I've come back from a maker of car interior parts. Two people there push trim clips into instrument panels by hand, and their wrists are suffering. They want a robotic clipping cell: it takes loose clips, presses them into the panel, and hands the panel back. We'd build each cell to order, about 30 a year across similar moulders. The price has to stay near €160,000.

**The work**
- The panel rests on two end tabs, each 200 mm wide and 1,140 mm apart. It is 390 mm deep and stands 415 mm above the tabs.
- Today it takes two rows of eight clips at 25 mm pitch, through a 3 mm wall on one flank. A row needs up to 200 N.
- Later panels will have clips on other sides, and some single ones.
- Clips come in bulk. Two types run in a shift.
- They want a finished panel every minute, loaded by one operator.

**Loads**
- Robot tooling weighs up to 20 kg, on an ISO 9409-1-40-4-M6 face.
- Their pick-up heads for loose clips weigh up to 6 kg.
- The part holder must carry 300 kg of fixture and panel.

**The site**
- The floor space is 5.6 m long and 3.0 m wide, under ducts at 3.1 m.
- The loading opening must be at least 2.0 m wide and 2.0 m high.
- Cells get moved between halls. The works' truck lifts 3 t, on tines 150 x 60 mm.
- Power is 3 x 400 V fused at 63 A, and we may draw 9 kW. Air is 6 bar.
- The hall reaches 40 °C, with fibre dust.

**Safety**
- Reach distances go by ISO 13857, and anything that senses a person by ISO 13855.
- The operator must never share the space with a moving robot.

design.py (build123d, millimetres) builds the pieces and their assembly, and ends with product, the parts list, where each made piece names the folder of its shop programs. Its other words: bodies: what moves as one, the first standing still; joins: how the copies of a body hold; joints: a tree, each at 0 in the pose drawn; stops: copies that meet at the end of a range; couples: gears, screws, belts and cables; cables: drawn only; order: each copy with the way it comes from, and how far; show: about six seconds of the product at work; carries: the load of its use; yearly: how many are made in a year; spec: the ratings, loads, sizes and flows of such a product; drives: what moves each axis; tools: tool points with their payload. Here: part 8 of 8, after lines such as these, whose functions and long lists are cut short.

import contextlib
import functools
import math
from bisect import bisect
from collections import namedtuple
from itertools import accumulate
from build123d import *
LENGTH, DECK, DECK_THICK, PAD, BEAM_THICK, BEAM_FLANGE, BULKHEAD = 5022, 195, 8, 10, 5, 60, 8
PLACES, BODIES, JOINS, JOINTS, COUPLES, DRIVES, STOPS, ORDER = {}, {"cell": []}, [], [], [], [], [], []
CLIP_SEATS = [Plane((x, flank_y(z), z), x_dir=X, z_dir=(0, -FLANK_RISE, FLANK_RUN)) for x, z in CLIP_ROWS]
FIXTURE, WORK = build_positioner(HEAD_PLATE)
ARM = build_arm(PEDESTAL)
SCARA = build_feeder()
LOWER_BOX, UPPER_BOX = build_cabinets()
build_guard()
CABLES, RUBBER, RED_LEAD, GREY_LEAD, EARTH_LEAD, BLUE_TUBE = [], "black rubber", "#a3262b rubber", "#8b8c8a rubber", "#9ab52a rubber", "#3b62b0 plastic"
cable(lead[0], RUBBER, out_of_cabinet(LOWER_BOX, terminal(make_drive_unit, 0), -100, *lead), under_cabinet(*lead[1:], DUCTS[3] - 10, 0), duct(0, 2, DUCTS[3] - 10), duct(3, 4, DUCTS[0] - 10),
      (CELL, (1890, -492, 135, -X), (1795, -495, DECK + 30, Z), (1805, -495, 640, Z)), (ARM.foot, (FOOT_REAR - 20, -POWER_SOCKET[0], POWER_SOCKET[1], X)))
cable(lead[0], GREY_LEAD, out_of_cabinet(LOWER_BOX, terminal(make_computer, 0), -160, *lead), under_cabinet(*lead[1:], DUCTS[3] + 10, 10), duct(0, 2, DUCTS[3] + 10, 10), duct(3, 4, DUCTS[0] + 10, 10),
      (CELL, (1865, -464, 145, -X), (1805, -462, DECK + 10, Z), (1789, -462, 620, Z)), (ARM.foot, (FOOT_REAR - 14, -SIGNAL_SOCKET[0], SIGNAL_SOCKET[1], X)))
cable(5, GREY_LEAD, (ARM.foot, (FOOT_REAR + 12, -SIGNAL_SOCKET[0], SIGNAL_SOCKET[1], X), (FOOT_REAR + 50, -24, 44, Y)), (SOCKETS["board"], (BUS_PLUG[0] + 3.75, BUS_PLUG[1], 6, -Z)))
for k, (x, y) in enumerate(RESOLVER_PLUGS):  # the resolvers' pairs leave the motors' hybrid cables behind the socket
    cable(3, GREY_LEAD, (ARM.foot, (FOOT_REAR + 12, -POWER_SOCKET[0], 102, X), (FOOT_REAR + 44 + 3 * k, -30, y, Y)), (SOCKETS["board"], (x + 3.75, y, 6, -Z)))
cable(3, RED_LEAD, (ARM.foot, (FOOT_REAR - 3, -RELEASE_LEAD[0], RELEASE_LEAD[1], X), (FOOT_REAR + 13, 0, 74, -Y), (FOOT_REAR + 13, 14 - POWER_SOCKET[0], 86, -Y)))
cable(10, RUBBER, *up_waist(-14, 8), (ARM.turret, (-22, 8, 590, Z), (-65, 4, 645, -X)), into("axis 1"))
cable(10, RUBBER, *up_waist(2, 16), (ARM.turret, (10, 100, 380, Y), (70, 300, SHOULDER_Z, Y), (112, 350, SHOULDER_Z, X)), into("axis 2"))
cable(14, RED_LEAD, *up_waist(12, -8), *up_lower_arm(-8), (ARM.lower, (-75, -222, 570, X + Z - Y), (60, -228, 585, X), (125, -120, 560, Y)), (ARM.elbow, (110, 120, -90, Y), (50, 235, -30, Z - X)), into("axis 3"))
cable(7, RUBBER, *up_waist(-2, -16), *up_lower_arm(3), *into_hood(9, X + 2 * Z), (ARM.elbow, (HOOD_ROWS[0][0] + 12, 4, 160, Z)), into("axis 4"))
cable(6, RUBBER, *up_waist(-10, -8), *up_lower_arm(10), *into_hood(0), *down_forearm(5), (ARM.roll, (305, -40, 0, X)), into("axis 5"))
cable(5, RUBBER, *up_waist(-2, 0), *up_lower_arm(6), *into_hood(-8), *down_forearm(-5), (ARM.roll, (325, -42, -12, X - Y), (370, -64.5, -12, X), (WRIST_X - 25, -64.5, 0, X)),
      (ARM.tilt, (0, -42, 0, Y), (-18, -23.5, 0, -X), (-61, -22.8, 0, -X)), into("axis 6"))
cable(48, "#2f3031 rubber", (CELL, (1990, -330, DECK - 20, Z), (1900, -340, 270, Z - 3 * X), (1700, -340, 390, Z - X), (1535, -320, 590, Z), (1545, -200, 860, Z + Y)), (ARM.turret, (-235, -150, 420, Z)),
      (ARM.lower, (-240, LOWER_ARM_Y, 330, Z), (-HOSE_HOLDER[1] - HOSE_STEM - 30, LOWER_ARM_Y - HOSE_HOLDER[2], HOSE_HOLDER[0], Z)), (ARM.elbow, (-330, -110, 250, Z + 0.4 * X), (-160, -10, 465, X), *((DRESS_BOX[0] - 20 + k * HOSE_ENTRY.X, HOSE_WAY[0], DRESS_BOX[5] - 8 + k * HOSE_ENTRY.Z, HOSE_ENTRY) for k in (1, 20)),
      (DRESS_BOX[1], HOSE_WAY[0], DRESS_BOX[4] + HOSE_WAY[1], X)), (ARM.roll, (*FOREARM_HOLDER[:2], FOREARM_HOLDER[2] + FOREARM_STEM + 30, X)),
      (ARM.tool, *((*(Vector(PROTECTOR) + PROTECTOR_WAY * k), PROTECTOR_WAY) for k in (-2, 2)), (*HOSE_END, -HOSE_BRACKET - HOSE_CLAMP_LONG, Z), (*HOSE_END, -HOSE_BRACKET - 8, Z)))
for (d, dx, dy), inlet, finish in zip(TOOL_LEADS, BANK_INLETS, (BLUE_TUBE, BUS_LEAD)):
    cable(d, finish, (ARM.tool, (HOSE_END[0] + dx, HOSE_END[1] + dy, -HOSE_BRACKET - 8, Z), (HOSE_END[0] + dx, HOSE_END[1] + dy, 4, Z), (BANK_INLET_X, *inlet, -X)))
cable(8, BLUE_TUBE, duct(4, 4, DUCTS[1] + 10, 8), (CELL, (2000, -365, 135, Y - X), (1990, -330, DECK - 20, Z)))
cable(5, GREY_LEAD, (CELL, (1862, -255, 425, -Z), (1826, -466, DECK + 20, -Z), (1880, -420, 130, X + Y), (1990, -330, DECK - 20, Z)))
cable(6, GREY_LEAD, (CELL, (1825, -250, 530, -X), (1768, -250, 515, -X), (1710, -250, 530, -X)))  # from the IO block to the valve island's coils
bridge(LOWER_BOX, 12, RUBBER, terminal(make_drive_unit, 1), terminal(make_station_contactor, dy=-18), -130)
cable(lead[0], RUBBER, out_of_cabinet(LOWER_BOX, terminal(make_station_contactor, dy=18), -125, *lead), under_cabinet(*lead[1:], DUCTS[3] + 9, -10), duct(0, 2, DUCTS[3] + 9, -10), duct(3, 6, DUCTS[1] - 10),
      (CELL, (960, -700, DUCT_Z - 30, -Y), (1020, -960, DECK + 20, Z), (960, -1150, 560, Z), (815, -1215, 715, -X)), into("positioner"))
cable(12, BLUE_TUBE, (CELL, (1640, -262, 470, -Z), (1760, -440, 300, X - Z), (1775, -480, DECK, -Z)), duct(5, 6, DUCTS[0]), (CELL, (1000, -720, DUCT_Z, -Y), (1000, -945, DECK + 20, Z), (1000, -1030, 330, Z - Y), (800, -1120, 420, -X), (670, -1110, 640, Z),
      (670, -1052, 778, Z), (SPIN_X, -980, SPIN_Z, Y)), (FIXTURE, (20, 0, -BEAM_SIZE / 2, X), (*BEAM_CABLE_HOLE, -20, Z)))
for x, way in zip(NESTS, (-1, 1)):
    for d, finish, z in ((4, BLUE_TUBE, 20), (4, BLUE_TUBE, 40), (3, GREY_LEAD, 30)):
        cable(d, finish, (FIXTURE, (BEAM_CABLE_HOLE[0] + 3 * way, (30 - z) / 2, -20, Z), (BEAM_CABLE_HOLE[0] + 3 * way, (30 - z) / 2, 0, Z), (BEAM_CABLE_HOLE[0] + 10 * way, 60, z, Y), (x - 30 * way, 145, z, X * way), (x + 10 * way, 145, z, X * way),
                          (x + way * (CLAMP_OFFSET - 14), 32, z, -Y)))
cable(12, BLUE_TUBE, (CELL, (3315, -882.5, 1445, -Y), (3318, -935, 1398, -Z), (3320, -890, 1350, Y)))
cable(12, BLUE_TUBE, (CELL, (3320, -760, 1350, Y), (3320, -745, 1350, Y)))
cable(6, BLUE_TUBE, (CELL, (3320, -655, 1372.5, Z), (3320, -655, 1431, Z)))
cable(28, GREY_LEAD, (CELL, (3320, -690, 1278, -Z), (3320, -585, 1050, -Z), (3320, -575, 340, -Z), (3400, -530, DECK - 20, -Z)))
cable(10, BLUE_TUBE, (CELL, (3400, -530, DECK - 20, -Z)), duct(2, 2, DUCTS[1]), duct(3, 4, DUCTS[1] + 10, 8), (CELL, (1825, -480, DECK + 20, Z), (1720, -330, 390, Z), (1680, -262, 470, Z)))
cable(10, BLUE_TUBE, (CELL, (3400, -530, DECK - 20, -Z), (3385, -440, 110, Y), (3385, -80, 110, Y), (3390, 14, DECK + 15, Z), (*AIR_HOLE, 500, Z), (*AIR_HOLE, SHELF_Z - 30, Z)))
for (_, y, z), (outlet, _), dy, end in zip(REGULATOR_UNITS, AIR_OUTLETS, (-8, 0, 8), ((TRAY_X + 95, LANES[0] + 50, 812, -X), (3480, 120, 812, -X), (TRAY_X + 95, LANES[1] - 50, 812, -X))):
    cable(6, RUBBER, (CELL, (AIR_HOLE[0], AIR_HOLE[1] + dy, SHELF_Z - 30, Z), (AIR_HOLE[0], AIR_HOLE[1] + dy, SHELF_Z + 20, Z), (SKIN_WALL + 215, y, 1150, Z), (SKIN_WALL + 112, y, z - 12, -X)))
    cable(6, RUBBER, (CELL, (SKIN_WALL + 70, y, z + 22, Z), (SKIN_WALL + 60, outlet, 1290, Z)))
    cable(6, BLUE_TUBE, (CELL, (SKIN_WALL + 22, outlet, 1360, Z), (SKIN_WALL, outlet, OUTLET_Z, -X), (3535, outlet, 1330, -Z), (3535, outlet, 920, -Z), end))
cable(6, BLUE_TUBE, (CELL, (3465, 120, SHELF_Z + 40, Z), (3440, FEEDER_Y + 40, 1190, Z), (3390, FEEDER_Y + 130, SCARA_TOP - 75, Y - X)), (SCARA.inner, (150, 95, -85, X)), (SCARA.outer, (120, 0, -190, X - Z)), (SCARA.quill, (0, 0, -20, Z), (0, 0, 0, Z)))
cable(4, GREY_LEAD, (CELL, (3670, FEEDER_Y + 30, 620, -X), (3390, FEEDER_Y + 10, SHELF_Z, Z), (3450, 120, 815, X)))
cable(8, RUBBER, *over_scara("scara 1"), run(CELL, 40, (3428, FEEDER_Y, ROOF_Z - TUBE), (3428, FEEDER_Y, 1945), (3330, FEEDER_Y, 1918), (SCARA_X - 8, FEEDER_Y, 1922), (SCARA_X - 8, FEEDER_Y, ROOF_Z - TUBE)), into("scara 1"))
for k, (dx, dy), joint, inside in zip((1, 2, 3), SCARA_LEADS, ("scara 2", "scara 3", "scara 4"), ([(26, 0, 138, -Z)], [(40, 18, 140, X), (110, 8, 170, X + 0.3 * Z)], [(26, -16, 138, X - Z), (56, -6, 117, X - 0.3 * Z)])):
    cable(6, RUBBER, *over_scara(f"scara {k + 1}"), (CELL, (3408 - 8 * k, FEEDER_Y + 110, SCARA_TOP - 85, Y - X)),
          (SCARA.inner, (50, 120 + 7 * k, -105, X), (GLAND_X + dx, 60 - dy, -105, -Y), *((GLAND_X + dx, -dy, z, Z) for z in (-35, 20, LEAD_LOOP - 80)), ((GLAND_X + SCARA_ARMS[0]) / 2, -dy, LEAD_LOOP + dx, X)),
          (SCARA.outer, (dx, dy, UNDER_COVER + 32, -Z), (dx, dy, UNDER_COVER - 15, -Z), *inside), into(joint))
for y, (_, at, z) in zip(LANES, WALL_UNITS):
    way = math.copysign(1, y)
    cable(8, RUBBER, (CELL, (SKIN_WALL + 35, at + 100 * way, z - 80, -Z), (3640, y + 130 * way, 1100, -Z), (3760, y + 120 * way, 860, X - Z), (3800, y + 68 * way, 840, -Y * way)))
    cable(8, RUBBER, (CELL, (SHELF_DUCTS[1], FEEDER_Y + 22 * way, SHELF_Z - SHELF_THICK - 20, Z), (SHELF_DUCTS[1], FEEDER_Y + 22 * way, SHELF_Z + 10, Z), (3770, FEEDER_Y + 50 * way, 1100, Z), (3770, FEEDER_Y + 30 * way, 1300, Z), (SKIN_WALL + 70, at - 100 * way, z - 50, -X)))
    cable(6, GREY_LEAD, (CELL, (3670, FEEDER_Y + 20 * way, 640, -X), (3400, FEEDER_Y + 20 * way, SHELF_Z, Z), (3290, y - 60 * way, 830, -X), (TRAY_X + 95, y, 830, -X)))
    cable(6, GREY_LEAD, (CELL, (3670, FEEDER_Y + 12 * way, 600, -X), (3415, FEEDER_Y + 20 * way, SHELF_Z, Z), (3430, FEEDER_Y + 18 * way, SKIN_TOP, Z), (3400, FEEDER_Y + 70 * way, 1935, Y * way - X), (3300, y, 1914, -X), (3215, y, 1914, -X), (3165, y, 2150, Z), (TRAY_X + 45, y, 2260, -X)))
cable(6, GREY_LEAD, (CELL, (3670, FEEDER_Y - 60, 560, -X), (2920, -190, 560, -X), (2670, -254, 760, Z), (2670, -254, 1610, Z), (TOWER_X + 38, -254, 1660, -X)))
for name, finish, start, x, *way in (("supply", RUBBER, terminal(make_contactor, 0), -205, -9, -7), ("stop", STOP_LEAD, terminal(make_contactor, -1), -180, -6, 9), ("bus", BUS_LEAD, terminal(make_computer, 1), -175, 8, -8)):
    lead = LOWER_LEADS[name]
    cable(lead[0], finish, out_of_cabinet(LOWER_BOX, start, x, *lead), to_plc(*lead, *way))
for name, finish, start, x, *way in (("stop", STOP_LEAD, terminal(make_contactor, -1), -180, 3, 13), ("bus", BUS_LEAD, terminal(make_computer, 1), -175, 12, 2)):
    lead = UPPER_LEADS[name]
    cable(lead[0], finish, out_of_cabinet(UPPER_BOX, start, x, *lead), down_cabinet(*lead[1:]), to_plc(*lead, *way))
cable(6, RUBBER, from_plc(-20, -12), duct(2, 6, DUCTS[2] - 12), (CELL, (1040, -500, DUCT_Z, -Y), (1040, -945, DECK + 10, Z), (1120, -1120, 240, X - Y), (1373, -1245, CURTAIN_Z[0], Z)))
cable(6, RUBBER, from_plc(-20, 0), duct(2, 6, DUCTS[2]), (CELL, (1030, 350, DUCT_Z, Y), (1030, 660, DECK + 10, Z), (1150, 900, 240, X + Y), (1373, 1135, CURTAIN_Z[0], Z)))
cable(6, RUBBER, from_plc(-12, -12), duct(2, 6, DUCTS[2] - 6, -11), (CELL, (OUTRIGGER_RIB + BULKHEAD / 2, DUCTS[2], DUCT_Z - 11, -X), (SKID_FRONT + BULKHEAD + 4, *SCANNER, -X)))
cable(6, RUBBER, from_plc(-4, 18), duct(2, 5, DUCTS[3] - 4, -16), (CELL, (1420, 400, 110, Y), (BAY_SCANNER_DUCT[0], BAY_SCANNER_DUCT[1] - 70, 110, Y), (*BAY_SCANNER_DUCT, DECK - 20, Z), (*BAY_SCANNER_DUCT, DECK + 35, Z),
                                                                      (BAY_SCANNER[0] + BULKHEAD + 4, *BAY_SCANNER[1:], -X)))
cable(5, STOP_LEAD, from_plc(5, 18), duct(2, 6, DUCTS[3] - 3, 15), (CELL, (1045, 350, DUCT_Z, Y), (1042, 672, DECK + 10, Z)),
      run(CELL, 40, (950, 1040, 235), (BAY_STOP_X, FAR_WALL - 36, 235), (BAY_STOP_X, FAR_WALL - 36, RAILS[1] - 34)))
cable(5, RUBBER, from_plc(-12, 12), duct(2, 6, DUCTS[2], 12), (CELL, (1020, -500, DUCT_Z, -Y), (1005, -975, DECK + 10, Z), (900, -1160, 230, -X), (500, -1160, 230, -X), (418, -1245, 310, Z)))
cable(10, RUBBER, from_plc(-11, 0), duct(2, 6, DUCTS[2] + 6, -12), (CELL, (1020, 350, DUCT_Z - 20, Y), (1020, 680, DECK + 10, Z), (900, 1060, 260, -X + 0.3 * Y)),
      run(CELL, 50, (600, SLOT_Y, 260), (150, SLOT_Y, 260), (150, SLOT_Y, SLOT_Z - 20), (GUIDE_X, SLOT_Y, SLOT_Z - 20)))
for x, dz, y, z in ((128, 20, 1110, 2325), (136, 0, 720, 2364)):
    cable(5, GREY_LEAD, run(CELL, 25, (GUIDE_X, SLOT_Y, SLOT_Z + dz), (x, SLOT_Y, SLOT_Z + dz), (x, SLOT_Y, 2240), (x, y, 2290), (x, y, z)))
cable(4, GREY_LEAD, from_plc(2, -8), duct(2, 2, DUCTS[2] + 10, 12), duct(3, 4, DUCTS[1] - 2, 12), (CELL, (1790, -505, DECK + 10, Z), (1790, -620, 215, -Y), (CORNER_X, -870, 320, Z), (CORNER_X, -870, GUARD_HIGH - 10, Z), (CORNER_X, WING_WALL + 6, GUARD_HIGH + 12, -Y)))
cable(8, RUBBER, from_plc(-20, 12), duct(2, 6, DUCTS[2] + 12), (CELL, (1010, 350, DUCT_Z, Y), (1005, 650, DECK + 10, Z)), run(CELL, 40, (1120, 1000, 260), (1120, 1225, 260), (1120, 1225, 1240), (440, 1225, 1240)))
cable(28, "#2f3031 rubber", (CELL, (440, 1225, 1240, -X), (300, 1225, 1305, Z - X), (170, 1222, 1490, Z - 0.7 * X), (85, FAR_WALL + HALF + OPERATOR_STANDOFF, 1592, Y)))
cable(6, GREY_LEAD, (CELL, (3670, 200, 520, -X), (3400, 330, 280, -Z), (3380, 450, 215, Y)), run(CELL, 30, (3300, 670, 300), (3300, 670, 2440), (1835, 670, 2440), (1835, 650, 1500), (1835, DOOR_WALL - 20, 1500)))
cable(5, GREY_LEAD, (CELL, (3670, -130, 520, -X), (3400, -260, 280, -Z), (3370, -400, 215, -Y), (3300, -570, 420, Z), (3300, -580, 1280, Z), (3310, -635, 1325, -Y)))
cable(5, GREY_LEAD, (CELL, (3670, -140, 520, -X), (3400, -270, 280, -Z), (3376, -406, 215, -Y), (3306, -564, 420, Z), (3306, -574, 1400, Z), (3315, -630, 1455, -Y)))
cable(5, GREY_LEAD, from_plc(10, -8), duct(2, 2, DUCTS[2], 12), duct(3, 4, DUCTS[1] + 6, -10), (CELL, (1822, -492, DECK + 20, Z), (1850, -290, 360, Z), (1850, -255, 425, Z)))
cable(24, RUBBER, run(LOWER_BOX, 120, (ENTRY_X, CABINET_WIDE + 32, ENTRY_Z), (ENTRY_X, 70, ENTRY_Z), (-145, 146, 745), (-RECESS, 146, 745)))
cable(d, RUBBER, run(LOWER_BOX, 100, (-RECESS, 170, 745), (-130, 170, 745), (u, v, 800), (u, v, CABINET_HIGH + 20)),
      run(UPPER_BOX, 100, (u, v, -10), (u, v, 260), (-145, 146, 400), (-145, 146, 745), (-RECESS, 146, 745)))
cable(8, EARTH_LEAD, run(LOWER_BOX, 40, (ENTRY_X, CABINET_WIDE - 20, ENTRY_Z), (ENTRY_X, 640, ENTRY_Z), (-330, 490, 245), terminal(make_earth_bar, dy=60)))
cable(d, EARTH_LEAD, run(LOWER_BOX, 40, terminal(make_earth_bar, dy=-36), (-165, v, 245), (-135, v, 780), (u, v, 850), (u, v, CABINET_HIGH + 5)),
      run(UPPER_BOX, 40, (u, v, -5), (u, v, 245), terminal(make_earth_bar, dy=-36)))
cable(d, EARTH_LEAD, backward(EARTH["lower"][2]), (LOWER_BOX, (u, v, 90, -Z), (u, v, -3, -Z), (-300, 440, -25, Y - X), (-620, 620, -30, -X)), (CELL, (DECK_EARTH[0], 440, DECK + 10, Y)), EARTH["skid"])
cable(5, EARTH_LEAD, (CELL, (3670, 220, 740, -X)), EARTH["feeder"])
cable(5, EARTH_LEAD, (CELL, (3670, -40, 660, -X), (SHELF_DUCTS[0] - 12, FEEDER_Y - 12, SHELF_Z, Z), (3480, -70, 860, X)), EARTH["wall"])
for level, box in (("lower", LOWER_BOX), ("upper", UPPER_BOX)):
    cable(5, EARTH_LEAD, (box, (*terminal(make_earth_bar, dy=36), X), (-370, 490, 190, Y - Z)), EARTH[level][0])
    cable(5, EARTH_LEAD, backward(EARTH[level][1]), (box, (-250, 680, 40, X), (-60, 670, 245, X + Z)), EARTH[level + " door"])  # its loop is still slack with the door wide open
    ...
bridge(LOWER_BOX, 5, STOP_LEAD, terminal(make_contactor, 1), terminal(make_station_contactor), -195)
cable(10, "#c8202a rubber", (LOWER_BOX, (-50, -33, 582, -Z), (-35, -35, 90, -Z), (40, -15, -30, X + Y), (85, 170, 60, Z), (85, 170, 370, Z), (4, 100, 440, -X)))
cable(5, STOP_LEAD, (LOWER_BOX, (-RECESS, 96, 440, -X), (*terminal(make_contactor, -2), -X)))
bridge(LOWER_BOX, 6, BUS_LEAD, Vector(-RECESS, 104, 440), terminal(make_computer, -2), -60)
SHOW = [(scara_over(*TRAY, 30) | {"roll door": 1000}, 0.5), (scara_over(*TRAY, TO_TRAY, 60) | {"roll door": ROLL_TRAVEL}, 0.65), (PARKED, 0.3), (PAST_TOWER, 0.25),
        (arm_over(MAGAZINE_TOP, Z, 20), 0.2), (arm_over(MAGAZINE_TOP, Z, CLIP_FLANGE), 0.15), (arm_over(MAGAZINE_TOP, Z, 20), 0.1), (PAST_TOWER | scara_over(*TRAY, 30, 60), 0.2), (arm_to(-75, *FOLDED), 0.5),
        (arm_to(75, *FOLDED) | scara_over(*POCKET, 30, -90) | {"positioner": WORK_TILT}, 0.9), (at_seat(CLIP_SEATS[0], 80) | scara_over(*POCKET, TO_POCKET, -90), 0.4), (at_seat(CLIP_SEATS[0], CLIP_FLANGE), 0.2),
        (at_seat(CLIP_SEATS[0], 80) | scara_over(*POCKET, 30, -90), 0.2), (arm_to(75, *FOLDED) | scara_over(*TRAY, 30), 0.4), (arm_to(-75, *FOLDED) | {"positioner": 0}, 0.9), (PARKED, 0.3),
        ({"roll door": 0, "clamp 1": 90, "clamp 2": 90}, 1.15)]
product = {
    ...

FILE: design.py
    # Rails: 3 x 400 V and PE from the works (fused there with 63 A; five cores of 16 mm2), through the gland to both main switches and both PE bars. In each cabinet through the 16 A breaker to the
    #   6 kVA transformer; from it through the two-channel contactors to the drive unit (565 V DC link, 20 A peak an axis, brake resistor), and through their fuses to the 24 V 40 A supply.
    # 24 V in the lower cabinet, 740 of 960 W: computer 120, safety module 15, fans 24, seven brakes 110, pendant and contactor coils 25, and the PLC box's branch, 445 W or 19 A.
    #   That branch (fused 20 A, 4 mm2), 230 V 6 A for hoppers and roll door, and PE go by the 14 mm cable to the PLC box under the feeder's shelf. The upper supply carries 220 W.
    # Cabinets, doors, fan hoods, skid, feeder and its wall panel each have an earth lug of their own; the motors are earthed by their cables.
    # Lower drive unit, outputs 1 to 6: arm motors (2.5 kW 17 A peak twice, 1.3 kW 10 A, 400 W 4 A, 200 W 2 A twice) and their 24 V brakes, by the 18 mm cable to the foot's large socket,
    #   where the brake release buttons tap them, and by the harness through the hollow waist. Output 7: the positioner's motor (1.3 kW 10 A), brake and resolver, through the station contactor, by its 12 mm cable.
    # The arm's resolvers go back in the harness to the board in the foot, and by the 10 mm grey cable from the small socket to the axis computer. Cells on that board and in each computer keep the revolution counters.
    #   The same cable brings the board 24 V 0.13 A from the computer (fused 0.5 A), for its logic and for the 500 mA amplifier that gives the six primaries 5 V rms at 10 kHz.
    #   Without 24 V, its cell (3.6 V 2.6 Ah) feeds only the sleeping counter and its multiplexers, which read the resolvers by short pulses.
    # Upper drive unit, outputs 1 to 4: SCARA motors (400 W 4 A, 200 W 2 A three times), brakes and resolvers, one hybrid cable each.
    # Green leads, data: the PLC box to each computer (the cameras' pick positions, and the handshake at the magazine); each computer to its drive unit and its safety module; the pendant to the lower computer.
    # Yellow leads, two channels: the PLC box to and from each contactor unit; each strip's stop button, each safety module and the pendant's stop and enabling switch to their contactor unit; that to its drive unit and the station contactor.
    # Safety PLC: roll door, both scanners, light curtain, reset barrier, guard lock, the stop button in the bay, the operator's buttons and the pressure switch on its inputs; dump valve, lamps, beacon, tool IO
    #   (and from it the clamps' valve island and, by the hose pack, the gripper's valve bank), ejector, trays, cameras and hopper controllers on its outputs and fieldbus.
    # The cell starts from outside, and the roll door shuts only while one scanner sees the loading floor empty, and the other the deck up to the light curtain and the floor beside the skid. Both stay armed behind the shut door, under the swing of the work. Unless the door is shut, the station contactor is open, the positioner's brake is on and the light curtain is armed.
    #   The door opens only when the positioner stands and the arm is behind the curtain, where the safety module holds it at a monitored standstill until the door is shut again.
    # Any stop button, the armed curtain or scanners, the guard lock or a safety module opens both cabinets' contactors, which cuts the drives and lets the brakes close.
    "cables": CABLES,
    "order": ORDER,
    "show": [{"move": move, "seconds": seconds} for move, seconds in SHOW],
    "carries": [{"on": ["Fixture beam-1"], "newtons": 3000}],
    "spec": {
        "size": [LENGTH, None, None],
        "grams": 2600000,
        "volts": 400,
        "watts": 9000,
        "loads": [{"on": "Manifold-1", "newtons": 200}, *({"on": f"Anvil-{k}", "newtons": 200, "way": WORK.way(-seat.z_dir)} for k, seat in enumerate(CLIP_SEATS, 1))],
    },
}
